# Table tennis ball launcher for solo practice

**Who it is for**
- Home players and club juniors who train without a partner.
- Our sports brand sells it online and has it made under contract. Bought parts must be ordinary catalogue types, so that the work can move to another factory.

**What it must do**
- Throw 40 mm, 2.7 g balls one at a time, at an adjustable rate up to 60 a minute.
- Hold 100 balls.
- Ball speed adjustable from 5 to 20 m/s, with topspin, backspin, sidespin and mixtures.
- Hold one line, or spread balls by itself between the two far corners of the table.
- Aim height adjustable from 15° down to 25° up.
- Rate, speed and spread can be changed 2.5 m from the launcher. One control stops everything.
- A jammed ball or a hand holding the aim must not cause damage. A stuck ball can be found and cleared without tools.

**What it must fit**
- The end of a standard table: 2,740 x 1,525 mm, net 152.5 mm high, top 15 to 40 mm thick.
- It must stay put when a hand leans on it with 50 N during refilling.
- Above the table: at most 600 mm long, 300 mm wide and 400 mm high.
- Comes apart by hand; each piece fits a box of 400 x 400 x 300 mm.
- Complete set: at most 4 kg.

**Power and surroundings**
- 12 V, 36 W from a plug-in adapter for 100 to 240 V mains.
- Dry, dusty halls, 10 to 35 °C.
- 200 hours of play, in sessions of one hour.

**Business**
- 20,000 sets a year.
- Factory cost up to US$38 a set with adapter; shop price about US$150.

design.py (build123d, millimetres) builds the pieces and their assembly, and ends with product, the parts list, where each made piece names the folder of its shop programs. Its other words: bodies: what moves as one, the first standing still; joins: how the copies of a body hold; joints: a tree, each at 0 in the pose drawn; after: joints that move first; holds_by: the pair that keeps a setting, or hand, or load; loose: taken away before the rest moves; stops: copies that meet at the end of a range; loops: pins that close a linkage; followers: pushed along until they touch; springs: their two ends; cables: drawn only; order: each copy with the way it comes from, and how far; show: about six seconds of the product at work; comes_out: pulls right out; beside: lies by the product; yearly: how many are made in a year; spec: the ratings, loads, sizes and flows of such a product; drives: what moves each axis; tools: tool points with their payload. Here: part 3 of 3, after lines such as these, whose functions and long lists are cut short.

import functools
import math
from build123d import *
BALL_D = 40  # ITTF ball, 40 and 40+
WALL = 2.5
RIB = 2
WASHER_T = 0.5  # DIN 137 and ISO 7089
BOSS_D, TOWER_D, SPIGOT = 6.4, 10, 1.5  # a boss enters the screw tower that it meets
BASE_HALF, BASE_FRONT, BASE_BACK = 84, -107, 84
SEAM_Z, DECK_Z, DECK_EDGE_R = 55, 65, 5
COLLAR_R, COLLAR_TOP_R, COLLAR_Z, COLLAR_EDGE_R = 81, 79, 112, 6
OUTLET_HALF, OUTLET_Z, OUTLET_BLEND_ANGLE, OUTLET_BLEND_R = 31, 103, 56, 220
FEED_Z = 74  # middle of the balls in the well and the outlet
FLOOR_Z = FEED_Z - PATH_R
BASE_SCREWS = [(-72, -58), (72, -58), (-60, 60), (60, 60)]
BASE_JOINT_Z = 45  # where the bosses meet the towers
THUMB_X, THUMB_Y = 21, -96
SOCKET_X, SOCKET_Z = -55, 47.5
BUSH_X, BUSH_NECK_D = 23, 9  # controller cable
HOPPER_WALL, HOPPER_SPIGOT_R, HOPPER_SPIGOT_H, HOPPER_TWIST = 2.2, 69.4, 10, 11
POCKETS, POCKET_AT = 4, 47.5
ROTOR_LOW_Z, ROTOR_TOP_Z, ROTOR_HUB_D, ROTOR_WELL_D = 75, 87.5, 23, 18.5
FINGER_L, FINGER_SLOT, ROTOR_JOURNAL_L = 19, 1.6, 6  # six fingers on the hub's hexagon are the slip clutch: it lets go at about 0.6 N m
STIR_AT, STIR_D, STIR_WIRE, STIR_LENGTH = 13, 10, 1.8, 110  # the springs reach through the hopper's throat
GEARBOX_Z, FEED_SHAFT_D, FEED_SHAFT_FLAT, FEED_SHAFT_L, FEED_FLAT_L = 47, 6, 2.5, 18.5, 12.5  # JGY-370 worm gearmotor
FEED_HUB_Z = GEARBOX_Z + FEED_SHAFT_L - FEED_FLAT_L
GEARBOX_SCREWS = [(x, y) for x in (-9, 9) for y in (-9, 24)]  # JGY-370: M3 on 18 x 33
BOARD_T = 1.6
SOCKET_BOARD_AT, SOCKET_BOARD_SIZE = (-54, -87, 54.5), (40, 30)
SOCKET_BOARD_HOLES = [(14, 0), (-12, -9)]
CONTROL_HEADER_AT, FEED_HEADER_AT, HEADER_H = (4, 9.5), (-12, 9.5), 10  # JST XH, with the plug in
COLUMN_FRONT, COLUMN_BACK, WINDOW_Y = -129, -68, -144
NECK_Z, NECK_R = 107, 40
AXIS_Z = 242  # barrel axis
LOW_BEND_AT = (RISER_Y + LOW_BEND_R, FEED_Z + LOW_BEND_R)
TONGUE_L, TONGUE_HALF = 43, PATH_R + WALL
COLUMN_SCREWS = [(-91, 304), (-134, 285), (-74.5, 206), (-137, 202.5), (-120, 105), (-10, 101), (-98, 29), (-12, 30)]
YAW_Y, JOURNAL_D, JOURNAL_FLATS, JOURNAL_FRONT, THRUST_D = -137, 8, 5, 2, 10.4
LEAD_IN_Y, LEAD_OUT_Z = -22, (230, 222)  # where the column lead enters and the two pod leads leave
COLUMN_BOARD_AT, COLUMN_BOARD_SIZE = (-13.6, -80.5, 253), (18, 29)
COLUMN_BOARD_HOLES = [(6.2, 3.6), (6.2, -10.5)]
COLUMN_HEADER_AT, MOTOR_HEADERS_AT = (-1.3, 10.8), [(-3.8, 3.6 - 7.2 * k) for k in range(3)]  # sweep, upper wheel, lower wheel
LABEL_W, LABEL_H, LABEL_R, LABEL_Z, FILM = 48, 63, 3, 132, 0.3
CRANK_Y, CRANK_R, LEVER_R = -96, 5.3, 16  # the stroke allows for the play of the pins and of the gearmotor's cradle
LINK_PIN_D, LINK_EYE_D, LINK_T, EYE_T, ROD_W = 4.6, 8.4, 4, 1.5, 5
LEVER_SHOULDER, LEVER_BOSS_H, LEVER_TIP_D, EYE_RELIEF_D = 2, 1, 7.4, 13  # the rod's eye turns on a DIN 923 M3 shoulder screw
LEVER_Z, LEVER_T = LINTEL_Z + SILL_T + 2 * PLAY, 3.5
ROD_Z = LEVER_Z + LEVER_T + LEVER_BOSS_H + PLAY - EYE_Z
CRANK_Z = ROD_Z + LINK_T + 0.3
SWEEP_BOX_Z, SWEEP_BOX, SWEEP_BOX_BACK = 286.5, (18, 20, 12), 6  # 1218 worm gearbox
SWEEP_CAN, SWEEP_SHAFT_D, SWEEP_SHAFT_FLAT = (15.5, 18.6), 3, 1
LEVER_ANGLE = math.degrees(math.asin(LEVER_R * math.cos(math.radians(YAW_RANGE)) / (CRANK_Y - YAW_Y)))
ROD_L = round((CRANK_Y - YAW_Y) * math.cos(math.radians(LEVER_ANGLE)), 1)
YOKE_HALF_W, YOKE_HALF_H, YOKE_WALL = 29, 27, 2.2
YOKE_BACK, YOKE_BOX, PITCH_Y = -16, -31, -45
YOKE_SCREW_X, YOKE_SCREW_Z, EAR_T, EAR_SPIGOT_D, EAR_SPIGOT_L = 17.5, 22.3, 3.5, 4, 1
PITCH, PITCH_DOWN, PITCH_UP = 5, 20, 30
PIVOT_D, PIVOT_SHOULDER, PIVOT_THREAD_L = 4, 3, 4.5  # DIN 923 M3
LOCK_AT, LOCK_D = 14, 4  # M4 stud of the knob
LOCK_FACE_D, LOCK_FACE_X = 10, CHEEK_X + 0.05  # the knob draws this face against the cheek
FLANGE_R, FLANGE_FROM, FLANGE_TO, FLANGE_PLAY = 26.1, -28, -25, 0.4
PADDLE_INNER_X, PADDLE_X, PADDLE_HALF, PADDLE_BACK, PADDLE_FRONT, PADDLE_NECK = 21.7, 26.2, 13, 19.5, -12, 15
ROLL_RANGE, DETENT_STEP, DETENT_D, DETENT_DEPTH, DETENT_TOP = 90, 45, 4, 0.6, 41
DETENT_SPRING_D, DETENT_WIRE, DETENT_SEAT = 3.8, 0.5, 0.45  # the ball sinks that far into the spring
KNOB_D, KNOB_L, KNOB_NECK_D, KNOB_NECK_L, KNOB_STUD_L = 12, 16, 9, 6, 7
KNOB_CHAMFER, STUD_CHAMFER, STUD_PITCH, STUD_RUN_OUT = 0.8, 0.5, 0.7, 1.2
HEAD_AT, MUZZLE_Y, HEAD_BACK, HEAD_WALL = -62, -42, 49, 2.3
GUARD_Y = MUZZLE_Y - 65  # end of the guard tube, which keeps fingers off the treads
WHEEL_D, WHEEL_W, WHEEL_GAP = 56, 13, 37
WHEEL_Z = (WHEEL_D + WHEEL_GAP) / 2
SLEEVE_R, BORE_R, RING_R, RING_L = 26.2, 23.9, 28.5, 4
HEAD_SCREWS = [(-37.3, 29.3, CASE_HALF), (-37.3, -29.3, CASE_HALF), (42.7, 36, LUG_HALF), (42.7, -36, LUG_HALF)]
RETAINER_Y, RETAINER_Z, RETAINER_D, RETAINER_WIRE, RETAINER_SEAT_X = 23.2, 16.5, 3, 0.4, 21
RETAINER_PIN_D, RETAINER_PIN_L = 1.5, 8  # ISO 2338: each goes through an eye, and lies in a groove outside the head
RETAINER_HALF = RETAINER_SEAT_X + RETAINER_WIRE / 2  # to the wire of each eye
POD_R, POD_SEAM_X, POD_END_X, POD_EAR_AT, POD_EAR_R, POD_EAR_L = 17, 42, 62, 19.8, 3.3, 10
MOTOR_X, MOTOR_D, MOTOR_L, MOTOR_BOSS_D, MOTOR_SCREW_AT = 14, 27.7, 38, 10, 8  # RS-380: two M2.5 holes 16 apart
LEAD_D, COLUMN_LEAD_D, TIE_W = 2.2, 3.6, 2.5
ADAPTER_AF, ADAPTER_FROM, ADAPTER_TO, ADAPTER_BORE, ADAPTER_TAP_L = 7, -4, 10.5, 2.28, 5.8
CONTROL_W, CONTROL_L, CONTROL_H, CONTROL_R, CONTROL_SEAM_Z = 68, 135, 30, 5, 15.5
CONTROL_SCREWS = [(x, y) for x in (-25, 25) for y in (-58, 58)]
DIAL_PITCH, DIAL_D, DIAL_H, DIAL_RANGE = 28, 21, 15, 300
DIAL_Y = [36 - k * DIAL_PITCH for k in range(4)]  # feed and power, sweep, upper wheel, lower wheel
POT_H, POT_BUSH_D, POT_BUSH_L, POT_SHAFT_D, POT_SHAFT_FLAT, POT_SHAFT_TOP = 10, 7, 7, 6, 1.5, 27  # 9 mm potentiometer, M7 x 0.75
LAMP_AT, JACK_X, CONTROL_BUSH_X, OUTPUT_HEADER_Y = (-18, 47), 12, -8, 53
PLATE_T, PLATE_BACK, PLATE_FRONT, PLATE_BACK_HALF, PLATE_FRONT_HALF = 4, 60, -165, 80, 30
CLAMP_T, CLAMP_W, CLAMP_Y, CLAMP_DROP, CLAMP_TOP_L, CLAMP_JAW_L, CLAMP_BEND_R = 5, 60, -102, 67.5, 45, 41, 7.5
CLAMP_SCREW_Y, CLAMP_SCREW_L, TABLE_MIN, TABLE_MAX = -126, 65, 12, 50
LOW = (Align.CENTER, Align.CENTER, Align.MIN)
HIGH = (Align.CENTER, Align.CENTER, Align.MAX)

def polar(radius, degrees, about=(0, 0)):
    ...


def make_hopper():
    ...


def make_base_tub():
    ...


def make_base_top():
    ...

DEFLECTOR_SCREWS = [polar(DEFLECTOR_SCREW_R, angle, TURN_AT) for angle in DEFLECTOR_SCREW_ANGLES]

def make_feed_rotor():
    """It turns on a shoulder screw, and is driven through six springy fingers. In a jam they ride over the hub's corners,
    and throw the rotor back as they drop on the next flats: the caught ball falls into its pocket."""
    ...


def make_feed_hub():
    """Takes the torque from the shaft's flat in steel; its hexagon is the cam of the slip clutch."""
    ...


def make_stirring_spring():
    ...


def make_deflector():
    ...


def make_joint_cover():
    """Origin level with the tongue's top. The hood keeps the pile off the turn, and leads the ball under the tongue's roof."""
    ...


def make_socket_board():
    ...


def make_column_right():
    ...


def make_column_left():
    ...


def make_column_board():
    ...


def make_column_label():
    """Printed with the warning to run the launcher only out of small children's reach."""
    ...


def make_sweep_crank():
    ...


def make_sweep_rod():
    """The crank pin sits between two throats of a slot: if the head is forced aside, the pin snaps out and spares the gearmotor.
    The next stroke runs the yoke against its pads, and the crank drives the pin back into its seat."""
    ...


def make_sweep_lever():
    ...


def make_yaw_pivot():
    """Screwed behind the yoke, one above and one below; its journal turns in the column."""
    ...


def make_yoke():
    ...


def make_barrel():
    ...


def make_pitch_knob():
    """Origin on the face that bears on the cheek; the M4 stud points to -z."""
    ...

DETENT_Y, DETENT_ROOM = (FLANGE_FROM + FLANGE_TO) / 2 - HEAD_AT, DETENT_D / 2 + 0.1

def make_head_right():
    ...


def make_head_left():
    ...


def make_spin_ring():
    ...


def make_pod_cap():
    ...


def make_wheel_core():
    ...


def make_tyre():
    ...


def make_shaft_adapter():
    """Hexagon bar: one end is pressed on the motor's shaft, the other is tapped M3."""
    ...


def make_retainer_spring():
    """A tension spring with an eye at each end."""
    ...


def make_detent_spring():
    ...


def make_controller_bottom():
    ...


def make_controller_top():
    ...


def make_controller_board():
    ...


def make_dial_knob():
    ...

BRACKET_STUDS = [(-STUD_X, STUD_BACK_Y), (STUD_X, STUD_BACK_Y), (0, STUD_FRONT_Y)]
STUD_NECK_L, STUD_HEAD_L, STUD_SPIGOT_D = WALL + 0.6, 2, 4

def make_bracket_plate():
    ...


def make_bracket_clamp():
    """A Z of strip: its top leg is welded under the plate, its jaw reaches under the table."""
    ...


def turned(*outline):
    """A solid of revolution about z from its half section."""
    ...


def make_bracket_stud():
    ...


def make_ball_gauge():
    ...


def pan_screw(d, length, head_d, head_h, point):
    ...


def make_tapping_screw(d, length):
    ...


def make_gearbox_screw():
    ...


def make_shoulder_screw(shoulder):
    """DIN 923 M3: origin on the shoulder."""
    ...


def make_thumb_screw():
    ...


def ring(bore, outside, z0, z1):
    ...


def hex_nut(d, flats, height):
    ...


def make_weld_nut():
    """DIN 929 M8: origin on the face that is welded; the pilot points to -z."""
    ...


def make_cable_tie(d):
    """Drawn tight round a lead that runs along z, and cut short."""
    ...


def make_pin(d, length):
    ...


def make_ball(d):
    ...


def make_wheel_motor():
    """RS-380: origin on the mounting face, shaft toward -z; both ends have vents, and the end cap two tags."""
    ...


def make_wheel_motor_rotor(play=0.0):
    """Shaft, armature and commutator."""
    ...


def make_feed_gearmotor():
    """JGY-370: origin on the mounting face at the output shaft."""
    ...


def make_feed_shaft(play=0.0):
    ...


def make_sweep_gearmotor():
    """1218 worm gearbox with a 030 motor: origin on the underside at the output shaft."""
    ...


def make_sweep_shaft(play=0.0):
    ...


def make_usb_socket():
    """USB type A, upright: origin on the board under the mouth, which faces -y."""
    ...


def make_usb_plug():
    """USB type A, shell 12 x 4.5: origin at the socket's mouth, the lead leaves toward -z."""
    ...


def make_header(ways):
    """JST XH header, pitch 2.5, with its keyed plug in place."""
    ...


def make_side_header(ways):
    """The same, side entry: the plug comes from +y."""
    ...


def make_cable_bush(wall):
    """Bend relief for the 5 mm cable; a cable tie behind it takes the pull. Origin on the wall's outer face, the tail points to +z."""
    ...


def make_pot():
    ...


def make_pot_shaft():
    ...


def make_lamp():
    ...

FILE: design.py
def make_power_jack():
    """5.5 x 2.1 board jack: origin on the board under the mouth, which faces +y."""
    with BuildPart() as jack:
        Box(9, 14.2, 11, align=(Align.CENTER, Align.MAX, Align.MIN))
        with Locations(Plane.XZ * Pos(0, 6.5)):
            Cylinder(2.73, 9.5, align=LOW, mode=Mode.SUBTRACT)
    return jack.part


def make_power_plug():
    return turned((0, -9.5), (2.75, -9.5), (2.75, 0.5), (5, 0.5), (5, 16), (2.8, 27), (0, 27))


def make_mains_adapter():
    with BuildPart() as adapter:
        Box(46, 76, 34, align=LOW)
        fillet(adapter.edges(), 4)
        with Locations((0, -20, 34)), GridLocations(19, 0, 2, 1):
            Cylinder(2, 19, align=LOW)
        with Locations(Plane.XZ.offset(-38) * Pos(0, 10)):
            Cone(2.6, 4, 12, align=HIGH)
    return adapter.part


def make_clamp_screw():
    """Star knob screw, 32 across, M8: origin under the knob."""
    with BuildPart() as screw:
        with BuildSketch(Plane.XY.offset(10)) as star:
            Circle(16)
            with PolarLocations(18.5, 6):
                Circle(6, mode=Mode.SUBTRACT)
            fillet(star.vertices(), 2)
        extrude(amount=10)
        add(turned((0, 10), (8, 10), (7, 0), (4, 0), (4, 5 - CLAMP_SCREW_L), (2.2, 5 - CLAMP_SCREW_L), (2.2, 3 - CLAMP_SCREW_L), (3, 2 - CLAMP_SCREW_L), (2.4, -CLAMP_SCREW_L), (0, -CLAMP_SCREW_L)))
    return screw.part


def make_clamp_pad():
    """Snaps on the screw's tip, which bears at z = 0."""
    return turned((0, -3), (11, -3), (11, -1), (5, 4), (2.4, 4), (2.4, 3), (3.1, 2), (2.5, 0), (0, 0))


# ======================================================================== places

def sweep_linkage():
    """Angles of the crank and the rod with the head pointing straight ahead."""
    pin = Vector(polar(LEVER_R, LEVER_ANGLE, (0, YAW_Y))) - Vector(0, CRANK_Y)
    crank = math.degrees(math.atan2(pin.Y, pin.X) + math.acos((pin.length ** 2 + CRANK_R ** 2 - ROD_L ** 2) / (2 * pin.length * CRANK_R)))
    rod = pin - Vector(polar(CRANK_R, crank))
    return crank, math.degrees(math.atan2(rod.Y, rod.X))


FLIP = Rot(X=180)
ALONG_X = Rot(Y=90)
COLUMN = Pos(0, BASE_FRONT, 0)
YOKE = COLUMN * Pos(0, YAW_Y, AXIS_Z)
BARREL = YOKE * Pos(0, PITCH_Y, 0) * Rot(X=-PITCH)
HEAD = BARREL * Pos(0, HEAD_AT, 0)
PODS = [HEAD * Rot(Y=turn) * Pos(0, 0, WHEEL_Z) * ALONG_X for turn in (0, 180)]  # upper, lower; z runs out along the motor
KNOB = BARREL * Pos(YOKE_HALF_W, LOCK_AT, 0) * ALONG_X
DETENT = HEAD * Pos(0, DETENT_Y, FLANGE_R + DETENT_D / 2 - DETENT_DEPTH)
CRANK_ANGLE, ROD_ANGLE = sweep_linkage()
CRANK = COLUMN * Pos(0, CRANK_Y, CRANK_Z) * Rot(Z=CRANK_ANGLE)
LEVER = COLUMN * Pos(0, YAW_Y, LEVER_Z) * Rot(Z=LEVER_ANGLE)
CRANK_PIN, LEVER_PIN = CRANK * Pos(CRANK_R, 0, -LINK_T - 0.5) * FLIP, LEVER * Pos(LEVER_R, 0, LEVER_T + LEVER_BOSS_H)
LINK_ENDS = [CRANK_PIN, LEVER * Pos(0, 0, LEVER_T)]
ROTOR = Pos(0, 0, FLOOR_Z)
SOCKET_BOARD = Pos(SOCKET_BOARD_AT) * Pos(0, 0, BOARD_T) * Rot(Y=180)
COLUMN_BOARD = COLUMN * Pos(COLUMN_BOARD_AT) * Plane.YZ.location
RETAINER = HEAD * Pos(0, RETAINER_Y, RETAINER_Z)
CONTROL = Pos(50, 145, 0) * Rot(Z=-90)
POTS = [CONTROL * Pos(0, y, CONTROL_SEAM_Z) for y in DIAL_Y]
JACK = CONTROL * Pos(JACK_X, CONTROL_L / 2, CONTROL_SEAM_Z)
ADAPTER = Pos(142, 68, 0) * Rot(Z=-20)
BRACKET = Pos(195, 272, STUD_NECK_L + STUD_HEAD_L) * Rot(Z=-90) * Rot(Y=180)
CLAMP_PAD = BRACKET * Pos(0, CLAMP_SCREW_Y, -PLATE_T - TABLE_MIN - 3) * FLIP
OUTPUT_HEADER = CONTROL * Pos(CONTROL_BUSH_X, OUTPUT_HEADER_Y, CONTROL_SEAM_Z - BOARD_T) * Rot(Y=180)
LEAD_Z = POD_END_X - 5.2  # where a lead enters its pod
LEAD_TIES = [*[COLUMN * Pos(0, COLUMN_BACK - WALL - TIE_W / 2 - 0.3, z) * Rot(X=-90) for z in LEAD_OUT_Z], *[pod * Pos(11.4, 0, LEAD_Z) * Rot(Y=90) * Rot(Z=90) for pod in PODS]]
COLUMN_LEAD_TIE = COLUMN * Pos(0, -33, 101.6) * Rot(X=-90)
CONTROL_TIES = [Pos(BUSH_X, BASE_BACK - WALL - 2.5 - TIE_W / 2, SEAM_Z - BUSH_NECK_D / 2) * Rot(X=-90),  # behind the inner flange of each bush
                CONTROL * Pos(CONTROL_BUSH_X, CONTROL_L / 2 - RIB - 2.7 - TIE_W / 2, CONTROL_SEAM_Z - BUSH_NECK_D / 2) * Rot(X=-90)]
MUZZLE_BALL = HEAD * Pos(0, -33, BALL_D / 2 - BORE_R)

# The load of balls, ring by ring from the neck up: count, radius, angle of the first, least height
STIRRED_R = STIR_AT + (STIR_D + BALL_D) / 2  # this ring lies against the stirring springs
BALL_RINGS = [(7, 47.5, 0, 118), (7, 54, 26, 0), (12, 84, 10, 196), (5, STIRRED_R, 0, 0), (15, 106, 0, 0), (10, 66, 5, 0), (4, 29, 30, 0), (15, 108.5, 12, 0), (10, 69, 22, 0), (4, 29, 58, 0), (12, 98, 12, 0), (9, 60, 35, 0)]


def hopper_load():
    """Each ball sinks until it lies on those below it."""
    centres = []
    for count, radius, first, least in BALL_RINGS:
        for k in range(count):
            x, y = polar(radius, first + 360 * k / count)
            centres.append((x, y, max([least] + [z + math.sqrt(BALL_D ** 2 - gap ** 2) for a, b, z in centres if (gap := math.hypot(x - a, y - b)) < BALL_D])))
    return centres


WHITE_BALLS = hopper_load()[2::3]
ORANGE_BALLS = [centre for centre in hopper_load() if centre not in WHITE_BALLS]


if __name__ == "__main__":
    screw_13, screw_9, screw_22 = (make_tapping_screw(2.9, length) for length in (13, 9.5, 22))
    board_screw, small_screw = (make_tapping_screw(2.2, length) for length in (6.5, 8))
    small_washer, hub_washer, lead_tie, control_tie = ring(2.7, 6, 0, WASHER_T), ring(3.2, 7, 0, WASHER_T), make_cable_tie(LEAD_D), make_cable_tie(5)
    yaw_pivot, stirring_spring, thumb_screw, gearbox_screw = make_yaw_pivot(), make_stirring_spring(), make_thumb_screw(), make_gearbox_screw()
    wheel_motor, motor_rotor, shaft_adapter, wheel_core, tyre, pod_cap = make_wheel_motor(), make_wheel_motor_rotor(), make_shaft_adapter(), make_wheel_core(), make_tyre(), make_pod_cap()
    hub_screw, motor_screw, pivot_screw = pan_screw(3, 8, 5.6, 2.4, 0.36), pan_screw(2.5, 6, 5, 2.1, 0.3), make_shoulder_screw(PIVOT_SHOULDER)
    thumb_insert, pivot_insert, pot_nut = ring(4, 5, -6, 0), ring(3, 4, -4, 0), hex_nut(POT_BUSH_D, 10, 2)
    pot, pot_shaft, dial_knob, bracket_stud, ball = make_pot(), make_pot_shaft(), make_dial_knob(), make_bracket_stud(), make_ball(BALL_D)
    assembly = Compound(children=[
        Location() * make_base_top(),  # Base top-1
        Location() * make_base_tub(),  # Base tub-1
        *[Pos(x, y, BASE_JOINT_Z - WALL) * FLIP * screw_13 for x, y in BASE_SCREWS],  # Base screw
        Pos(0, 0, GEARBOX_Z) * make_feed_gearmotor(),  # Feed gearmotor-1
        Pos(0, 0, GEARBOX_Z) * make_feed_shaft(),  # Feed shaft-1
        *[Pos(x, y, FLOOR_Z - 0.1) * gearbox_screw for x, y in GEARBOX_SCREWS],  # Gearbox screw
        Pos(0, 0, FEED_HUB_Z) * make_feed_hub(),  # Feed hub-1
        ROTOR * make_feed_rotor(),  # Feed rotor-1
        Pos(0, 0, GEARBOX_Z + FEED_SHAFT_L) * make_shoulder_screw(ROTOR_JOURNAL_L),  # Rotor screw-1
        *[Pos(x, 0, ROTOR_TOP_Z) * stirring_spring for x in (-STIR_AT, STIR_AT)],  # Stirring spring
        Pos(0, 0, FLOOR_Z) * make_deflector(),  # Deflector-1
        *[Pos(x, y, FLOOR_Z - 2.3) * FLIP * screw_9 for x, y in DEFLECTOR_SCREWS],  # Deflector screw
        SOCKET_BOARD * make_socket_board(),  # Socket board-1
        Pos(SOCKET_X, BASE_FRONT, SOCKET_BOARD_AT[2]) * Rot(Y=180) * make_usb_socket(),  # Head socket-1
        SOCKET_BOARD * Pos(*CONTROL_HEADER_AT, BOARD_T) * make_header(5),  # Control header-1
        SOCKET_BOARD * Pos(*FEED_HEADER_AT, BOARD_T) * make_header(2),  # Feed header-1
        *[board * Pos(x, y, BOARD_T) * board_screw for board, holes in ((SOCKET_BOARD, SOCKET_BOARD_HOLES), (COLUMN_BOARD, COLUMN_BOARD_HOLES)) for x, y in holes],  # Board screw
        Pos(BUSH_X, BASE_BACK, SEAM_Z - BUSH_NECK_D / 2) * Rot(X=-90) * make_cable_bush(WALL),  # Base bush-1
        Pos(SOCKET_X, BASE_FRONT, SOCKET_Z) * Rot(X=-90) * make_usb_plug(),  # Head plug-1
        Pos(0, 0, OUTLET_Z - 2 * WALL) * make_joint_cover(),  # Joint cover-1
        *[Pos(x, THUMB_Y, OUTLET_Z) * thumb_screw for x in (-THUMB_X, THUMB_X)],  # Thumb screw
        Pos(0, 0, COLLAR_Z) * make_hopper(),  # Hopper-1
        COLUMN * make_column_right(),  # Column right-1
        COLUMN * make_column_left(),  # Column left-1
        *[Pos(x, THUMB_Y, FEED_Z + TONGUE_HALF) * thumb_insert for x in (-THUMB_X, THUMB_X)],  # Thumb insert
        *[COLUMN * Pos(-SPIGOT - WALL, y, z) * Rot(Y=-90) * screw_13 for y, z in COLUMN_SCREWS],  # Column screw
        COLUMN * Pos(0, COLUMN_FRONT, LABEL_Z) * Rot(X=90) * make_column_label(),  # Column label-1
        COLUMN_BOARD * make_column_board(),  # Column board-1
        COLUMN_BOARD * Pos(*COLUMN_HEADER_AT, BOARD_T) * make_header(4),  # Column header-1
        *[COLUMN_BOARD * Pos(x, y, BOARD_T) * make_header(2) for x, y in MOTOR_HEADERS_AT],  # Motor header
        COLUMN * Pos(0, CRANK_Y, SWEEP_BOX_Z) * make_sweep_gearmotor(),  # Sweep gearmotor-1
        CRANK * Pos(0, 0, SWEEP_BOX_Z - CRANK_Z) * FLIP * make_sweep_shaft(),  # Sweep shaft-1
        CRANK * make_sweep_crank(),  # Sweep crank-1
        Pos(CRANK_PIN.position.X, CRANK_PIN.position.Y, ROD_Z) * Rot(Z=ROD_ANGLE) * make_sweep_rod(),  # Sweep rod-1
        LEVER * make_sweep_lever(),  # Sweep lever-1
        LEVER_PIN * pivot_insert,  # Lever insert-1
        LEVER_PIN * make_shoulder_screw(LEVER_SHOULDER),  # Lever screw-1
        *[end * small_washer for end in LINK_ENDS],  # Link washer
        *[end * Pos(0, 0, WASHER_T) * small_screw for end in LINK_ENDS],  # Link screw
        YOKE * make_yoke(),  # Yoke-1
        *[YOKE * Rot(Y=turn) * yaw_pivot for turn in (0, 180)],  # Yaw pivot
        *[YOKE * Pos(x, YOKE_BACK - WALL, z) * Rot(X=90) * small_screw for z in (YOKE_SCREW_Z, -YOKE_SCREW_Z) for x in (-YOKE_SCREW_X, YOKE_SCREW_X)],  # Yoke screw
        BARREL * make_barrel(),  # Barrel-1
        *[BARREL * Rot(Y=turn) * Pos(0, 0, PADDLE_X) * pivot_insert for turn in (90, -90)],  # Pivot insert
        *[BARREL * Rot(Y=turn) * Pos(0, 0, PADDLE_X) * pivot_screw for turn in (90, -90)],  # Pivot screw
        KNOB * Pos(0, 0, LOCK_FACE_X - YOKE_HALF_W) * ring(LOCK_D, 5, -4, 0),  # Knob insert-1
        KNOB * make_pitch_knob(),  # Pitch knob-1
        HEAD * make_head_right(),  # Head right-1
        HEAD * make_head_left(),  # Head left-1
        *[HEAD * Pos(2.6 - reach, y, z) * Rot(Y=-90) * screw_22 for y, z, reach in HEAD_SCREWS],  # Head screw
        HEAD * Pos(0, GUARD_Y, 0) * Rot(X=90) * make_spin_ring(),  # Spin ring-1
        RETAINER * Pos(-RETAINER_HALF, 0, 0) * ALONG_X * make_retainer_spring(),  # Retainer spring-1
        *[RETAINER * Pos(side * (RETAINER_SEAT_X - RETAINER_PIN_D / 2), RETAINER_PIN_L / 2, 0) * Rot(X=90) * make_pin(RETAINER_PIN_D, RETAINER_PIN_L) for side in (1, -1)],  # Retainer pin
        DETENT * make_ball(DETENT_D),  # Detent ball-1
        DETENT * Pos(0, 0, DETENT_D / 2 - DETENT_SEAT) * make_detent_spring(),  # Detent spring-1
        *[pod * Pos(0, 0, MOTOR_X) * wheel_motor for pod in PODS],  # Wheel motor
        *[pod * Pos(0, 0, MOTOR_X) * motor_rotor for pod in PODS],  # Motor armature
        *[pod * Pos(0, y, MOTOR_X - WALL) * FLIP * small_washer for pod in PODS for y in (-MOTOR_SCREW_AT, MOTOR_SCREW_AT)],  # Motor washer
        *[pod * Pos(0, y, MOTOR_X - WALL - WASHER_T) * FLIP * motor_screw for pod in PODS for y in (-MOTOR_SCREW_AT, MOTOR_SCREW_AT)],  # Motor screw
        *[pod * Pos(0, 0, ADAPTER_FROM) * shaft_adapter for pod in PODS],  # Shaft adapter
        *[pod * wheel_core for pod in PODS],  # Wheel core
        *[pod * tyre for pod in PODS],  # Tyre
        *[pod * Pos(0, 0, -WHEEL_W / 2) * FLIP * hub_washer for pod in PODS],  # Wheel washer
        *[pod * Pos(0, 0, -WHEEL_W / 2 - WASHER_T) * FLIP * hub_screw for pod in PODS],  # Wheel screw
        *[pod * Pos(0, 0, POD_SEAM_X) * pod_cap for pod in PODS],  # Pod cap
        *[pod * Pos(0, y, POD_SEAM_X + POD_EAR_L) * screw_22 for pod in PODS for y in (-POD_EAR_AT, POD_EAR_AT)],  # Pod screw
        *[place * lead_tie for place in LEAD_TIES],  # Lead tie
        COLUMN_LEAD_TIE * make_cable_tie(COLUMN_LEAD_D),  # Column lead tie-1
        *[place * control_tie for place in CONTROL_TIES],  # Control cable tie
        CONTROL * make_controller_bottom(),  # Controller bottom-1
        CONTROL * make_controller_top(),  # Controller top-1
        CONTROL * Pos(0, 0, CONTROL_SEAM_Z - BOARD_T) * make_controller_board(),  # Controller board-1
        *[CONTROL * Pos(x, y, CONTROL_SEAM_Z - BOARD_T - WALL) * FLIP * screw_13 for x, y in CONTROL_SCREWS],  # Controller screw
        POTS[0] * pot,  # Switch pot-1
        POTS[0] * pot_shaft,  # Switch pot shaft-1
        *[place * pot for place in POTS[1:]],  # Speed pot
        *[place * pot_shaft for place in POTS[1:]],  # Speed pot shaft
        *[place * Pos(0, 0, CONTROL_H - CONTROL_SEAM_Z) * pot_nut for place in POTS],  # Pot nut

        *[place * Pos(0, 0, POT_SHAFT_TOP + 1 + RIB - DIAL_H) * dial_knob for place in POTS],  # Dial knob
        CONTROL * Pos(*LAMP_AT, CONTROL_SEAM_Z) * make_lamp(),  # Power lamp-1
        OUTPUT_HEADER * make_side_header(5),  # Output header-1
        JACK * make_power_jack(),  # Power jack-1
        JACK * Pos(0, 0, 6.5) * Rot(X=-90) * make_power_plug(),  # Power plug-1
        CONTROL * Pos(CONTROL_BUSH_X, CONTROL_L / 2, CONTROL_SEAM_Z - BUSH_NECK_D / 2) * Rot(X=-90) * make_cable_bush(RIB + 0.2),  # Controller bush-1
        ADAPTER * make_mains_adapter(),  # Mains adapter-1
        BRACKET * make_bracket_plate(),  # Bracket plate-1
        BRACKET * make_bracket_clamp(),  # Bracket clamp-1
        *[BRACKET * Pos(x, y) * bracket_stud for x, y in BRACKET_STUDS],  # Bracket stud
        BRACKET * Pos(0, CLAMP_SCREW_Y, -CLAMP_DROP) * make_weld_nut(),  # Weld nut-1
        CLAMP_PAD * Pos(0, 0, CLAMP_SCREW_L) * make_clamp_screw(),  # Clamp screw-1
        CLAMP_PAD * make_clamp_pad(),  # Clamp pad-1
        Pos(168, 375, 0) * make_ball_gauge(),  # Ball gauge-1
        *[Pos(centre) * ball for centre in ORANGE_BALLS],  # Orange ball
        *[Pos(centre) * ball for centre in WHITE_BALLS],  # White ball
        MUZZLE_BALL * ball,  # Served ball-1
    ])


# ======================================================================== product

def at(place, x=0.0, y=0.0, z=0.0):
    return [round(v, 3) for v in (place * Pos(x, y, z)).position]


def way(place, x, y, z):
    return [round(v, 5) for v in (place * Pos(x, y, z)).position - place.position]


def copies(name, count):
    return [f"{name}-{k + 1}" for k in range(count)]


def made(name, material, finish, **more):
    return {name: {"folder": name.lower().replace(" ", "_"), "material": material, "finish": finish, **more}}


def unit(name, finish, material, grams, **more):
    return {"bought": name, "finish": finish, "material": material, "grams": grams, **more}


def thread(male, d, pitch, start, end, x=0, y=0):
    return {"male": male, "d": d, "pitch": pitch, "from": [x, y, start], "to": [x, y, end]}


def put(names, direction=None, travel=30, **more):
    return {"put": [names] if isinstance(names, str) else names, **({"from": direction, "travel": travel} if direction else {}), **more}


def stop(body, place, point, direction=None):
    """One point of a cable's run."""
    return [body, at(place, *point)] + ([way(place, *direction)] if direction else [])


def lead(d, finish, *points):
    return {"d": d, "finish": finish, "through": list(points)}


def run(body, place, *points):
    """Points of a cable's run on one body; a point may carry its direction."""
    return [stop(body, place, p[:3], p[3:] or None) for p in points]


UP, DOWN, RIGHT, LEFT, BACK, FRONT = [0, 0, 1], [0, 0, -1], [1, 0, 0], [-1, 0, 0], [0, 1, 0], [0, -1, 0]
WORLD = Location()
BLACK, ACETAL, CLEAR = "#26262a plastic", "#e8e6df plastic", "clear"
FEED_MOTOR = "worm gear motor JGY-370 12 V 6 W, 18 rpm, 0.8 N m"
SWEEP_MOTOR = "worm gear motor 1218-030 12 V 2 W, 30 rpm, 0.1 N m"
WHEEL_MOTOR = "brushed DC motor RS-380 12 V 12 W, 10500 rpm, with suppression capacitor"
SWITCH_POT, SPEED_POT = "potentiometer 9 mm B10k with switch 12 V 3 A, M7 bush", "potentiometer 9 mm B10k, M7 bush"
POT_THREAD = [thread(True, POT_BUSH_D, 0.75, POT_H, POT_H + POT_BUSH_L)]
DIALS = ["feed dial", "sweep dial", "upper dial", "lower dial"]
POT_BODIES, POT_SHAFTS = ["Switch pot-1", *copies("Speed pot", 3)], ["Switch pot shaft-1", *copies("Speed pot shaft", 3)]
WHEELS = ["upper wheel", "lower wheel"]
THROW = 150
BALL_NAMES = dict(zip(ORANGE_BALLS + WHITE_BALLS, copies("Orange ball", len(ORANGE_BALLS)) + copies("White ball", len(WHITE_BALLS))))
TAG_Z = MOTOR_X + MOTOR_L + 3.4
RISER_LEAD_X, RISER_LEAD_Y = 4, -79.6  # the column lead runs up between the ball channel and the column's back
SWEEP_FORK, POD_FORK = (-14, -129.5, 296), (10, 0, LEAD_Z)  # a pair parts into its wires
SWEEP_TAG_Y = CRANK_Y + SWEEP_BOX_BACK - SWEEP_BOX[1] - SWEEP_CAN[1] - 2


def plugged(header):
    """A lead's end in a plug on the column board."""
    return stop("frame", COLUMN_BOARD, (*header, BOARD_T + HEADER_H), (0, 0, 1))


def out_of_the_column(header, z):
    """A pod lead runs down from its plug, and passes its tie and its notch at z."""
    radius = 3.5 * LEAD_D
    centre, plug_z = (COLUMN_BACK - WALL - TIE_W, z + radius), COLUMN_BOARD_AT[2] + header[1]
    turn = [(share * radius / 2, *polar(radius, angle, centre), -share / 2, *polar(1, angle + 90)) for share, angle in ((0.4, 225), (0, 270))]
    return [plugged(header), *run("frame", COLUMN, (radius - 2, centre[0] - radius - 3, plug_z - radius, 0, 0.2, -1), *turn, (0, COLUMN_BACK + 2, z, 0, 1, 0))]


def wheel_steps(k, side):
    """Motor, wheel and pod cap go on one head half."""
    out, back = [side, 0, 0], [-side, 0, 0]
    return [
        {"group": f"motor {k}", "steps": [put([f"Wheel motor-{k}", f"Motor armature-{k}"]), put(f"Shaft adapter-{k}", back, 12)]},
        put(f"@motor {k}", out, 50),
        put([f"Motor washer-{2 * k - 1}", f"Motor washer-{2 * k}"], back, 5),
        put([f"Motor screw-{2 * k - 1}", f"Motor screw-{2 * k}"], back, 15),
        {"group": f"wheel {k}", "steps": [put(f"Wheel core-{k}"), put(f"Tyre-{k}", out, 15)]},  # the tyre is cured on its primed core in the mould
        put(f"@wheel {k}", back, 25),
        put(f"Wheel washer-{k}", back, 5),
        put(f"Wheel screw-{k}", back, 12),
        put(f"Lead tie-{k + 2}", in_place="tied"),
        put(f"Pod cap-{k}", out, 25),
        put([f"Pod screw-{2 * k - 1}", f"Pod screw-{2 * k}"], out, 28),
    ]


def serve(count):
    """One pocket of the rotor and one stroke of the sweep: a ball flies, and the next takes its place."""
    return [{"move": {"upper wheel": 1080 * count, "lower wheel": 720 * count, "feed": 360 / POCKETS * count, "sweep": 180 * count, "throw": THROW}, "seconds": 1, "steady": True},
            {"move": {"throw": 0}, "seconds": 0.02}]


product = {
    "name": "HP-07",
    "yearly": 20000,
    "pieces": {
        **made("Hopper", "PP", "clear #3e2c24"),
        **made("Base top", "ABS", BLACK), **made("Base tub", "ABS", BLACK),
        **made("Feed rotor", "acetal (POM)", ACETAL), **made("Deflector", "acetal (POM)", ACETAL),
        **made("Feed hub", "sintered steel", "blackened steel"),
        **made("Stirring spring", "stainless steel 304", "stainless steel", flexible=True),
        **made("Joint cover", "PC", CLEAR),
        **made("Socket board", "FR4", "green plastic"), **made("Column board", "FR4", "green plastic"), **made("Controller board", "FR4", "green plastic"),
        **made("Column right", "ABS", BLACK), **made("Column left", "ABS", BLACK),
        **made("Column label", "PET", "#d9dadf plastic"), **made("Spin ring", "PET", "#4a4a50 plastic"),
        **made("Sweep crank", "acetal (POM)", ACETAL), **made("Sweep rod", "PA6", ACETAL), **made("Sweep lever", "acetal (POM)", ACETAL),
        **made("Yaw pivot", "acetal (POM)", BLACK), **made("Yoke", "PC", CLEAR), **made("Barrel", "PC", CLEAR),
        **made("Pitch knob", "brass C360", "brass", threads=[thread(True, LOCK_D, STUD_PITCH, -STUD_RUN_OUT, -KNOB_STUD_L)]),
        **made("Head right", "ABS", BLACK), **made("Head left", "ABS", BLACK), **made("Pod cap", "ABS", BLACK),
        **made("Wheel core", "PA6-GF30", BLACK), **made("Tyre", "rubber NR", "#b5381c rubber"),
        **made("Shaft adapter", "brass C360", "brass", threads=[thread(False, 3, 0.5, 0, ADAPTER_TAP_L)]),
        **made("Retainer spring", "spring steel", "blackened steel", flexible=True), **made("Detent spring", "spring steel", "steel"),
        **made("Controller top", "ABS", BLACK), **made("Controller bottom", "ABS", BLACK), **made("Dial knob", "ABS", BLACK), **made("Ball gauge", "ABS", BLACK),
        **made("Bracket plate", "structural steel S355", "black paint"), **made("Bracket clamp", "structural steel S355", "black paint"),
        **made("Bracket stud", "cold-heading steel C10C", "black paint"),
        "Feed gearmotor": unit(FEED_MOTOR, "zinc steel", "steel", 145, threads=[thread(False, 3, 0.5, 0, -7, x, y) for x, y in GEARBOX_SCREWS]),
        "Feed shaft": unit(FEED_MOTOR, "steel", "steel", 15, threads=[thread(False, 3, 0.5, FEED_SHAFT_L, FEED_SHAFT_L - 8)]),
        "Sweep gearmotor": unit(SWEEP_MOTOR, "zinc steel", "steel", 24),
        "Sweep shaft": unit(SWEEP_MOTOR, "steel", "steel", 2),
        "Wheel motor": unit(WHEEL_MOTOR, "zinc steel", "steel", 50, threads=[thread(False, 2.5, 0.45, 0, 4, 0, y) for y in (-MOTOR_SCREW_AT, MOTOR_SCREW_AT)]),
        "Motor armature": unit(WHEEL_MOTOR, "steel", "steel", 25),
        **{name: {"bought": "TAPPING 2.9x13"} for name in ("Base screw", "Column screw", "Controller screw")},
        "Link screw": {"bought": "TAPPING 2.2x8"}, "Board screw": {"bought": "TAPPING 2.2x6.5"}, "Yoke screw": {"bought": "TAPPING 2.2x8"},
        "Deflector screw": {"bought": "TAPPING 2.9x9.5"}, "Pod screw": {"bought": "TAPPING 2.9x22"}, "Head screw": {"bought": "TAPPING 2.9x22"},
        "Gearbox screw": {"bought": "ISO10642 M3x10"},
        "Wheel screw": {"bought": "ISO7045 M3x8"}, "Motor screw": {"bought": "ISO7045 M2.5x6"},
        "Wheel washer": {"bought": "DIN137 M3"}, "Motor washer": {"bought": "DIN137 M2.5"},
        **{name: unit("cable tie 2.5x100, cut short", BLACK, "PA6", 0.1) for name in ("Lead tie", "Column lead tie", "Control cable tie")},
        "Link washer": {"bought": "ISO7089 M2.5"}, "Detent ball": {"bought": "BALL 4"}, "Retainer pin": {"bought": "ISO2338 1.5x8"},
        "Thumb insert": {"bought": "INSERT M4x6"}, "Knob insert": {"bought": "INSERT M4x4"}, "Pivot insert": {"bought": "INSERT M3x4"}, "Lever insert": {"bought": "INSERT M3x4"},
        "Thumb screw": unit("knurled thumb screw M4x10, nickel plated", "nickel", "brass", 8, threads=[thread(True, 4, 0.7, 0, -10)]),
        "Pivot screw": unit("shoulder screw DIN 923 M3x3", "zinc steel", "steel", 1, threads=[thread(True, 3, 0.5, 0, -PIVOT_THREAD_L)]),
        "Lever screw": unit("shoulder screw DIN 923 M3x2", "zinc steel", "steel", 0.9, threads=[thread(True, 3, 0.5, 0, -PIVOT_THREAD_L)]),
        "Rotor screw": unit("shoulder screw DIN 923 M3x6", "zinc steel", "steel", 1.3, threads=[thread(True, 3, 0.5, 0, -PIVOT_THREAD_L)]),
        "Head socket": unit("USB type A socket, upright, power contacts 3 A, data contacts 1 A", "nickel", "steel", 2),
        "Head plug": unit("USB type A plug 3 A, moulded on the column lead", BLACK, "PVC", 7),
        # each header and its plug are drawn as one piece
        "Control header": unit("JST XH connector 5-way 3 A, header and plug", ACETAL, "PA6", 1),
        "Feed header": unit("JST XH connector 2-way 3 A, header and plug", ACETAL, "PA6", 0.5),
        "Column header": unit("JST XH connector 4-way 3 A, header and plug", ACETAL, "PA6", 0.8),
        "Motor header": unit("JST XH connector 2-way 3 A, header and plug", ACETAL, "PA6", 0.5),
        "Output header": unit("JST XH connector 5-way 3 A, side entry header and plug", ACETAL, "PA6", 1),
        "Base bush": unit("bend relief bush for a 5 mm cable, a 9 mm hole and a 2.5 mm wall", BLACK, "PVC", 1),
        "Controller bush": unit("bend relief bush for a 5 mm cable, a 9 mm hole and a 2 mm wall", BLACK, "PVC", 1),
        "Switch pot": unit(SWITCH_POT, "zinc steel", "zinc", 5, threads=POT_THREAD), "Switch pot shaft": unit(SWITCH_POT, "aluminium", "aluminium", 2),
        "Speed pot": unit(SPEED_POT, "zinc steel", "zinc", 4, threads=POT_THREAD), "Speed pot shaft": unit(SPEED_POT, "aluminium", "aluminium", 2),
        "Pot nut": unit("panel nut M7x0.75", "nickel", "brass", 0.8, threads=[thread(False, POT_BUSH_D, 0.75, 0, 2)]),
        "Power lamp": unit("LED 3 mm yellow 2 V 10 mA on a spacer", "yellow plastic", "PC", 0.3),
        "Power jack": unit("DC jack 5.5x2.1 for boards, 12 V 3 A", BLACK, "PBT", 2),
        "Power plug": unit("DC plug 5.5x2.1, moulded on the adapter's lead", BLACK, "PVC", 6),
        "Mains adapter": unit("plug-in power supply, class II, 100-240 V to 12 V 3 A 36 W, with its own fuse", BLACK, "PC-ABS", 200),
        "Weld nut": unit("weld nut DIN 929 M8", "black paint", "steel", 6, threads=[thread(False, 8, 1.25, -0.9, 6.5)]),
        "Clamp screw": unit("star knob screw 32 mm, M8x65 with ball tip", "blackened steel", "steel", 38, threads=[thread(True, 8, 1.25, 0, 5 - CLAMP_SCREW_L)]),
        "Clamp pad": unit("snap-on thrust pad 22 mm for M8", BLACK, "PA6", 3),
        "Orange ball": unit("table tennis ball 40 mm, orange", "#ffa01e plastic", "ABS", 2.7, prop=True),
        "White ball": unit("table tennis ball 40 mm, white", "white plastic", "ABS", 2.7, prop=True),
        "Served ball": unit("table tennis ball 40 mm, orange", "#ffa01e plastic", "ABS", 2.7, prop=True),
    },
    "bodies": {
        "frame": ["Base top-1"],
        "rotor": ["Feed rotor-1", "Feed hub-1", "Feed shaft-1", "Rotor screw-1", *copies("Stirring spring", 2)],  # in a jam the rotor slips on its hub
        "crank": ["Sweep crank-1", "Sweep shaft-1", "Link washer-1", "Link screw-1"],
        "rod": ["Sweep rod-1"],
        "yoke": ["Yoke-1", *copies("Yaw pivot", 2), *copies("Yoke screw", 4), "Sweep lever-1", "Lever insert-1", "Lever screw-1", "Link washer-2", "Link screw-2"],
        "barrel": ["Barrel-1", *copies("Pivot insert", 2), *copies("Pivot screw", 2), "Knob insert-1"],
        "knob": ["Pitch knob-1"],
        "head": ["Head right-1", "Head left-1", *copies("Head screw", 4), "Spin ring-1", "Retainer spring-1", *copies("Retainer pin", 2), "Detent spring-1", *copies("Wheel motor", 2),
                 *copies("Motor washer", 4), *copies("Motor screw", 4), *copies("Pod cap", 2), *copies("Pod screw", 4), "Lead tie-3", "Lead tie-4"],
        "ball": ["Served ball-1"],
        "detent": ["Detent ball-1"],
        **{wheel: [f"{name}-{k + 1}" for name in ("Wheel core", "Tyre", "Shaft adapter", "Motor armature", "Wheel washer", "Wheel screw")] for k, wheel in enumerate(WHEELS)},
        **{dial: [f"Dial knob-{k + 1}", POT_SHAFTS[k]] for k, dial in enumerate(DIALS)},
        "clamp screw": ["Clamp screw-1", "Clamp pad-1"],  # the pad swivels on the screw's tip
    },
    "joins": [
        ["Hopper-1", "Base top-1", "snap"],  # twisted under two bayonet pegs, past the bumps
        ["Clamp pad-1", "Clamp screw-1", "snap"],
        *[[spring, "Feed rotor-1", "press"] for spring in copies("Stirring spring", 2)],  # the coil is twisted on, and grips its peg
        *[[name, "Socket board-1", "solder"] for name in ("Head socket-1", "Control header-1", "Feed header-1")],
        *[[name, "Column board-1", "solder"] for name in ("Column header-1", *copies("Motor header", 3))],
        *[[name, "Controller board-1", "solder"] for name in (*POT_BODIES, "Power lamp-1", "Power jack-1", "Output header-1")],
        ["Head plug-1", "Head socket-1", "press"], ["Power plug-1", "Power jack-1", "press"],  # spring contacts grip the plugs, which pull out by hand
        # the knurled inserts are melted in with a hot tip
        ["Thumb insert-1", "Column left-1", "press"], ["Thumb insert-2", "Column right-1", "press"],
        *[[name, "Barrel-1", "press"] for name in ("Pivot insert-1", "Pivot insert-2", "Knob insert-1")], ["Lever insert-1", "Sweep lever-1", "press"],
        # both films are self-adhesive
        ["Column label-1", "Column right-1", "glue"], ["Column label-1", "Column left-1", "glue"],
        ["Spin ring-1", "Head right-1", "glue"], ["Spin ring-1", "Head left-1", "glue"],
        ["Sweep crank-1", "Sweep shaft-1", "press"],
        *[[f"Shaft adapter-{k}", f"Motor armature-{k}", "press"] for k in (1, 2)],
        *[[f"Tyre-{k}", f"Wheel core-{k}", "overmould"] for k in (1, 2)],
        *[[f"Dial knob-{k + 1}", shaft, "press"] for k, shaft in enumerate(POT_SHAFTS)],
        # the clamp is arc welded; studs and nut are projection welded
        ["Bracket clamp-1", "Bracket plate-1", "weld"], ["Weld nut-1", "Bracket clamp-1", "weld"],
        *[[stud, "Bracket plate-1", "weld"] for stud in copies("Bracket stud", 3)],
    ],
    "joints": [
        {"name": "feed", "type": "hinge", "on": "frame", "moves": "rotor", "at": at(ROTOR), "axis": UP},
        {"name": "sweep", "type": "hinge", "on": "frame", "moves": "crank", "at": at(CRANK), "axis": UP},
        {"name": "crank pin", "type": "hinge", "on": "crank", "moves": "rod", "at": at(CRANK_PIN, z=-1), "axis": UP},  # under overload it slides along the rod's slot
        # the crank sets the yaw's range; a head that is forced aside goes on to the yoke's pads at 20 degrees
        {"name": "yaw", "type": "hinge", "on": "frame", "moves": "yoke", "at": at(YOKE), "axis": UP, "range": [-19.5, 19.5]},
        {"name": "pitch", "type": "hinge", "on": "yoke", "moves": "barrel", "at": at(BARREL), "axis": LEFT, "range": [-PITCH_DOWN - PITCH, PITCH_UP - PITCH],
         "after": {"pitch lock": 180}, "holds_by": ["Pitch knob-1", "Yoke-1"]},
        {"name": "pitch lock", "type": "screw", "on": "barrel", "moves": "knob", "at": at(KNOB), "axis": RIGHT, "pitch": STUD_PITCH, "range": [0, round(360 * (KNOB_STUD_L - YOKE_HALF_W + LOCK_FACE_X) / STUD_PITCH)], "comes_out": True},
        {"name": "roll", "type": "hinge", "on": "barrel", "moves": "head", "at": at(HEAD), "axis": way(HEAD, 0, -1, 0), "range": [-ROLL_RANGE, ROLL_RANGE], "holds_by": ["Detent ball-1", "Barrel-1"]},
        {"name": "detent", "type": "slide", "on": "head", "moves": "detent", "at": at(DETENT), "axis": way(HEAD, 0, 0, 1), "range": [0, DETENT_DEPTH + 0.1]},
        {"name": "throw", "type": "slide", "on": "head", "moves": "ball", "at": at(MUZZLE_BALL), "axis": way(HEAD, 0, -1, 0), "range": [0, THROW], "loose": True},
        *[{"name": wheel, "type": "hinge", "on": "head", "moves": wheel, "at": at(pod), "axis": way(pod, 0, 0, -1)} for wheel, pod in zip(WHEELS, PODS)],
        # each potentiometer holds its setting by its own drag
        *[{"name": dial, "type": "hinge", "on": "frame", "moves": dial, "at": at(place, z=POT_H), "axis": DOWN, "range": [-DIAL_RANGE / 2, DIAL_RANGE / 2], "holds_by": [shaft, body]}
          for dial, place, shaft, body in zip(DIALS, POTS, POT_SHAFTS, POT_BODIES)],
        {"name": "table clamp", "type": "screw", "on": "frame", "moves": "clamp screw", "at": at(BRACKET, 0, CLAMP_SCREW_Y, -CLAMP_DROP), "axis": UP, "pitch": 1.25,
         "range": [0, 360 * (TABLE_MAX - TABLE_MIN) / 1.25]},
    ],
    "loops": [{"between": ["rod", "yoke"], "at": at(LEVER_PIN, z=LEVER_SHOULDER / 2), "axis": UP}],
    "stops": [
        *[{"joint": "pitch", "at": end, "between": ["Pitch knob-1", "Yoke-1"]} for end in (-PITCH_DOWN - PITCH, PITCH_UP - PITCH)],
        *[{"joint": "roll", "at": end, "between": ["Head right-1", "Barrel-1"]} for end in (-ROLL_RANGE, ROLL_RANGE)],
    ],
    "followers": [{"joint": "detent", "between": ["Detent ball-1", "Barrel-1"], "toward": -1}],
    "springs": [
        {"copy": "Detent spring-1", "from": ["detent", at(DETENT, z=DETENT_D / 2 - DETENT_SEAT)], "to": ["head", at(HEAD, 0, DETENT_Y, DETENT_TOP)]},
        {"copy": "Retainer spring-1", "from": ["head", at(RETAINER, -RETAINER_HALF)], "to": ["head", at(RETAINER, RETAINER_HALF)]},
    ],
    "drives": [  # each peak is what the motor gives at its current limit
        {"joint": "feed", "by": ["Feed gearmotor-1", "Feed shaft-1"], "rated": 0.8, "peak": 0.8, "speed": 108},  # 18 rpm x 4 pockets: 72 balls a minute
        {"joint": "sweep", "by": ["Sweep gearmotor-1", "Sweep shaft-1"], "rated": 0.1, "peak": 0.2, "speed": 180},
        *[{"joint": wheel, "by": [f"Wheel motor-{k + 1}", f"Motor armature-{k + 1}"], "rated": 0.008, "peak": 0.01, "speed": 63000} for k, wheel in enumerate(WHEELS)],  # 31 m/s at the tread, running free
    ],
    "tools": [{"on": "Head right-1", "at": at(HEAD, 0, GUARD_Y, 0), "payload_kg": 0.0027}],
    # Supply: one rail, 12 V 3 A from the mains adapter, through the power jack, the switch in the feed dial and a 3 A resettable fuse.
    # That switch is the stop: it cuts the rail for all four motors. There are no brakes, encoders, sensors or fans.
    # Each channel has a shunt that limits its current, so a jam stalls the motor without harm; the four limits add up to 2.9 A, and leave 0.1 A of the rail's 3 A for the controller.
    # Feed motor, limit 0.5 A (0.8 N m, above the rotor's slip clutch; 2 W in a stalled motor): Q1 -> control cable -> socket board -> feed header -> red and black wires.
    # Sweep motor, limit 0.4 A: Q2 -> control cable -> socket board -> head plug -> column lead -> column board -> pair.
    # Upper and lower wheel motors, limit 1 A each (2.6 W in a stalled motor): Q3 and Q4 -> the same way -> a pair from the column's back to each pod.
    # On the socket board a TVS diode clamps each of these three returns to the rail.
    # The motors come with their pairs soldered on, red to the marked tag, and a keyed plug at the other end.
    # The control cable has five cores of 0.33 mm2 (AWG 22: plus and four returns), the column lead four of 0.2 mm2; JST XH contacts take both.
    # The leads have a cable tie behind each wall; the control cable's ties bear on its bend relief bushes. The pod leads' loops feed roll, pitch and yaw.
    # The control cable is 3 m long and the adapter's lead 1.5 m; both are drawn short
    "cables": [
        lead(3.5, "black rubber", *run("frame", ADAPTER, (0, 50, 10, 0, 1, 0)), *run("frame", WORLD, (177, 152, 3, 0.6, 0.8, 0), (205, 161, 2, 1, -0.3, 0), (222, 138, 3, 0, -1, 0), (203, 116, 10, -1, 0, 0.3), (172, 129, 20, -0.9, 0.4, 0.1)),
             *run("frame", JACK, (0, 27, 6.5, 0, -1, 0))),
        lead(5, "black rubber", *run("frame", OUTPUT_HEADER, (0, 3, 3, 0, 1, 0)), *run("frame", CONTROL, (CONTROL_BUSH_X, 62, 11, 0, 1, 0), (CONTROL_BUSH_X, 80, 11, 0, 1, 0)),
             *run("frame", WORLD, (155, 177, 5, 0, 1, -0.1), (126, 203, 3, -1, 0, 0), (70, 205, 6, -1, 0, 0.2), (32, 184, 36), (BUSH_X, 140, 52), (BUSH_X, 97, 50.5, 0, -1, 0), (BUSH_X, 77.5, 50.5, 0, -1, 0),
                  (BUSH_X, 66.5, 46.5, 0, -0.77, -0.64), (26, 20, 21), (10, -35, 14), (-34, -64, 11, -0.87, -0.5, 0), (-58, -77.5, 36, 0, 0, 1)), *run("frame", SOCKET_BOARD, (*CONTROL_HEADER_AT, BOARD_T + HEADER_H, 0, 0, -1))),
        *[lead(1.4, colour, *run("frame", WORLD, (x, 65.5, 34.5, 0, 1, 0), (x - 8, 73 + rise, 34.5 + rise, -1, 0, 0), (-29, 60, 36 + rise, 0, -1, 0), (-29, 0, 36 + rise), (-36, -58, 30 + rise)),
               *run("frame", SOCKET_BOARD, (FEED_HEADER_AT[0] + pin, FEED_HEADER_AT[1], BOARD_T + HEADER_H, 0, 0, -1))) for colour, x, rise, pin in (("red rubber", 5.5, 3, -1.25), ("black rubber", -12.5, 0, 1.25))],
        lead(COLUMN_LEAD_D, "black rubber", *run("frame", WORLD, (SOCKET_X, BASE_FRONT - 33, SOCKET_Z, 0, -1, 0), (-53, -160, 41), (-46, -184, 38), (-37, -198, 62), (-34, -193, 94), (-33, -165, 125), (-32, -138, 142), (-27, -113, 142, 0.4, 0.85, -0.3), (-11, -106, 125, 0.6, -0.35, -0.72)),
             *run("frame", COLUMN, (0, LEAD_IN_Y + 5.4, NECK_Z + 3.3, 0, -0.77, -0.64), (0, LEAD_IN_Y - 1.7, NECK_Z - 2.6, 0, -0.77, -0.64)),
             *run("frame", COLUMN_LEAD_TIE, (0, 0, 1.6, 0, 0, -1), (0, 0, -3, 0, 0, -1)),
             *run("frame", COLUMN, *[(0, *polar(57, angle, LOW_BEND_AT)) for angle in (248, 228, 208)], (0, -79, LOW_BEND_AT[1], 0, 0, 1),
                  (RISER_LEAD_X, RISER_LEAD_Y, 198, 0, 0, 1), (RISER_LEAD_X, RISER_LEAD_Y, 210, 0, 0, 1), (12, RISER_LEAD_Y, 234), (12, -81, 250, 0, 0, 1)),
             stop("frame", COLUMN_BOARD, (*COLUMN_HEADER_AT, BOARD_T + HEADER_H), (0, 0, -1))),
        lead(LEAD_D, "black rubber", plugged(MOTOR_HEADERS_AT[0]), *run("frame", COLUMN, (6, -92, 258, 0, -1, 0.2), (-2, -103, 263), (-13, -113, 271), (-14, -118.5, 284, 0, -0.25, 1), (*SWEEP_FORK, 0, -1, 0))),
        *[lead(1.1, colour, *run("frame", COLUMN, (*SWEEP_FORK, 0, -1, 0), (x / 2 - 7, -136 - x / 4, 294.8, 1, 0, -0.3), (x, SWEEP_TAG_Y, SWEEP_BOX_Z + SWEEP_BOX[2] / 2, 0.1, 1, -0.3))) for colour, x in (("red rubber", 5), ("black rubber", -5))],
        lead(LEAD_D, "black rubber", *out_of_the_column(MOTOR_HEADERS_AT[1], LEAD_OUT_Z[0]),
             *run("frame", WORLD, (-14, -160, 229, -1, 0, -0.2), (-44, -158, 221, -1, 0, 0), (-61, -158, 241, 0, 0, 1), (-44, -158, 265), (-15, -163, 272), (22, -165, 268), (40, -190, 246), (47, -235, 217)),
             *run("barrel", BARREL, (60, 8, -18)), *run("head", HEAD, (58, 48, 4), (54, 26, 21)), *run("head", PODS[0], (POD_R + 7.5, 10, LEAD_Z, 0, -1, 0), (POD_R - 2.5, 0, LEAD_Z, -1, 0, 0), (*POD_FORK, -1, 0, 0))),
        lead(LEAD_D, "black rubber", *out_of_the_column(MOTOR_HEADERS_AT[2], LEAD_OUT_Z[1]),
             *run("frame", WORLD, (13, -159, 219, 1, 0, -0.5), (34, -163, 185), (38, -182, 150, 0, -1, 0), (38, -204, 185), (47, -234, 252)),
             *run("barrel", BARREL, (34, 13, 41), (-4, -2, 44), (-33, -9, 31)), *run("head", HEAD, (-41, 50, 19), (-52, 24, -2)), *run("head", PODS[1], (POD_R + 6, 0, LEAD_Z, -1, 0, 0), (*POD_FORK, -1, 0, 0))),
        *[lead(1.1, colour, *run("head", pod, (*POD_FORK, -1, 0, 0), (0.5, 11 * side, TAG_Z, 0, side, -0.2))) for pod in PODS for colour, side in (("red rubber", 1), ("black rubber", -1))],
    ],
    "order": [
        put("Base top-1"),
        put(["Feed gearmotor-1", "Feed shaft-1"], DOWN, 40),
        put(copies("Gearbox screw", 4), UP, 70),
        put("Deflector-1", UP, 70),
        put(copies("Deflector screw", 2), DOWN, 20),
        {"group": "socket board", "steps": [put("Socket board-1"), put(["Head socket-1", "Control header-1", "Feed header-1"], DOWN, 10)]},
        put("@socket board", DOWN, 30),
        put(["Board screw-1", "Board screw-2"], DOWN, 25),
        {"group": "tub", "steps": [put("Base tub-1"), put("Base bush-1", UP, 15), put("Control cable tie-1", in_place="tied")]},
        put("@tub", DOWN, 60),
        put(copies("Base screw", 4), DOWN, 60),
        put("Feed hub-1", UP, 70), put("Feed rotor-1", UP, 70), put("Rotor screw-1", UP, 60),
        {"group": "column", "steps": [
            put("Column left-1"),  # it lies open side up, and each unit drops into its seat
            put("Thumb insert-1", UP, 8),
            {"group": "column board", "steps": [put("Column board-1"), put(["Column header-1", *copies("Motor header", 3)], RIGHT, 10)]},
            put("@column board", RIGHT, 25),
            put(["Board screw-3", "Board screw-4"], RIGHT, 25),
            {"group": "head", "steps": [
                put("Head right-1"),
                *wheel_steps(1, 1),
                {"group": "knuckle", "steps": [
                    put("Yoke-1"),
                    put(copies("Yaw pivot", 2), BACK, 15),
                    put(copies("Yoke screw", 4), FRONT, 45),
                    {"group": "lever", "steps": [put("Sweep lever-1"), put("Lever insert-1", UP, 6)]},
                    put("@lever", UP, 10), put("Link washer-2", UP, 5), put("Link screw-2", UP, 10),
                    {"group": "barrel", "steps": [put("Barrel-1"), put(["Pivot insert-1", "Knob insert-1"], RIGHT, 6), put("Pivot insert-2", LEFT, 6)]},
                    put("@barrel", FRONT, 40),
                    put("Pivot screw-1", RIGHT, 12), put("Pivot screw-2", LEFT, 12), put("Pitch knob-1", RIGHT, 12)]},
                put("@knuckle", LEFT, 70),
                put("Detent ball-1", path=[way(HEAD, 0, 0, 1.2), [-10, 0, 0]]), put("Detent spring-1", LEFT, 10),
                {"group": "left head half", "steps": [put("Head left-1"), *wheel_steps(2, -1)]},
                put("@left head half", LEFT, 45),
                put(copies("Head screw", 4), LEFT, 30),
                {"group": "retainer", "steps": [put("Retainer spring-1"), put("Retainer pin-1", way(HEAD, 0, 1, 0), 10)]},
                put("@retainer", RIGHT, 60),
                put("Retainer pin-2", LEFT, 15),  # the free eye is drawn out of its hole past the fins, takes its pin, and pulls it into the groove
                put("Spin ring-1", way(HEAD, 0, -1, 0), 5)]},
            put("@head", RIGHT, 80),
            {"group": "sweep drive", "steps": [
                put(["Sweep gearmotor-1", "Sweep shaft-1"]), put("Sweep crank-1", DOWN, 10),
                put("Sweep rod-1", DOWN, 6), put("Link washer-1", DOWN, 5), put("Link screw-1", DOWN, 10)]},
            put("@sweep drive", RIGHT, 40),
            put("Lever screw-1", UP, 10),
            put(["Lead tie-1", "Lead tie-2", "Column lead tie-1"], in_place="tied"),
            {"group": "right column half", "steps": [put("Column right-1"), put("Thumb insert-2", UP, 8)]},
            put("@right column half", RIGHT, 40),
            put(copies("Column screw", 8), LEFT, 45),
            put("Column label-1", FRONT, 5)]},
        put("@column", FRONT, 60),  # from here to the balls, the steps are the owner's
        put("Joint cover-1", path=[[0, 41, 0], [0, 0, 30]]),
        put(copies("Thumb screw", 2), UP, 20),
        put(copies("Stirring spring", 2), UP, 30),
        put("Head plug-1", FRONT, 15),
        put("Hopper-1", UP, 20, turn={"at": [0, 0, 0], "axis": UP, "angle": -HOPPER_TWIST}),
        *[put(BALL_NAMES[centre], UP, 380 - centre[2]) for centre in hopper_load()],
        put("Served ball-1", way(HEAD, 0, -1, 0), 110),
        {"group": "controller", "steps": [
            put("Controller top-1"),
            {"group": "controller board", "steps": [
                put("Controller board-1"),
                *[put([body, shaft], UP, 10) for body, shaft in zip(POT_BODIES, POT_SHAFTS)],
                put(["Power lamp-1", "Power jack-1"], UP, 10), put("Output header-1", DOWN, 10)]},
            put("@controller board", DOWN, 35),
            put(copies("Pot nut", 4), UP, 20),
            {"group": "controller bottom", "steps": [put("Controller bottom-1"), put("Controller bush-1", UP, 15), put("Control cable tie-2", in_place="tied")]},
            put("@controller bottom", DOWN, 20),
            put(copies("Controller screw", 4), DOWN, 30),
            put(copies("Dial knob", 4), UP, 15),
            put("Power plug-1", RIGHT, 15)]},
        put("@controller", BACK, 40),
        put("Mains adapter-1", RIGHT, 40),
        {"group": "bracket", "steps": [
            put("Bracket plate-1"),
            put(copies("Bracket stud", 3), DOWN, 8),
            {"group": "clamp", "steps": [put("Bracket clamp-1"), put("Weld nut-1", DOWN, 10)]},
            put("@clamp", UP, 20),
            put("Clamp screw-1", UP, 70), put("Clamp pad-1", DOWN, 6)]},
        put("@bracket", BACK, 40),
        put("Ball gauge-1", UP, 10),
    ],
    "beside": ["Bracket stud-1", "Ball gauge-1"],
    "show": [
        {"move": dict(zip(DIALS, (90, 60, 120, 60))), "seconds": 0.4},
        *serve(1), *serve(2),
        {"move": {"pitch lock": 180}, "seconds": 0.3},
        {"move": {"pitch": -22, "roll": 90}, "seconds": 1},
        {"move": {"pitch lock": 0}, "seconds": 0.3},
        *serve(3), *serve(4),
    ],
    "spec": {"grams": 3300, "volts": 12, "watts": 36},
}
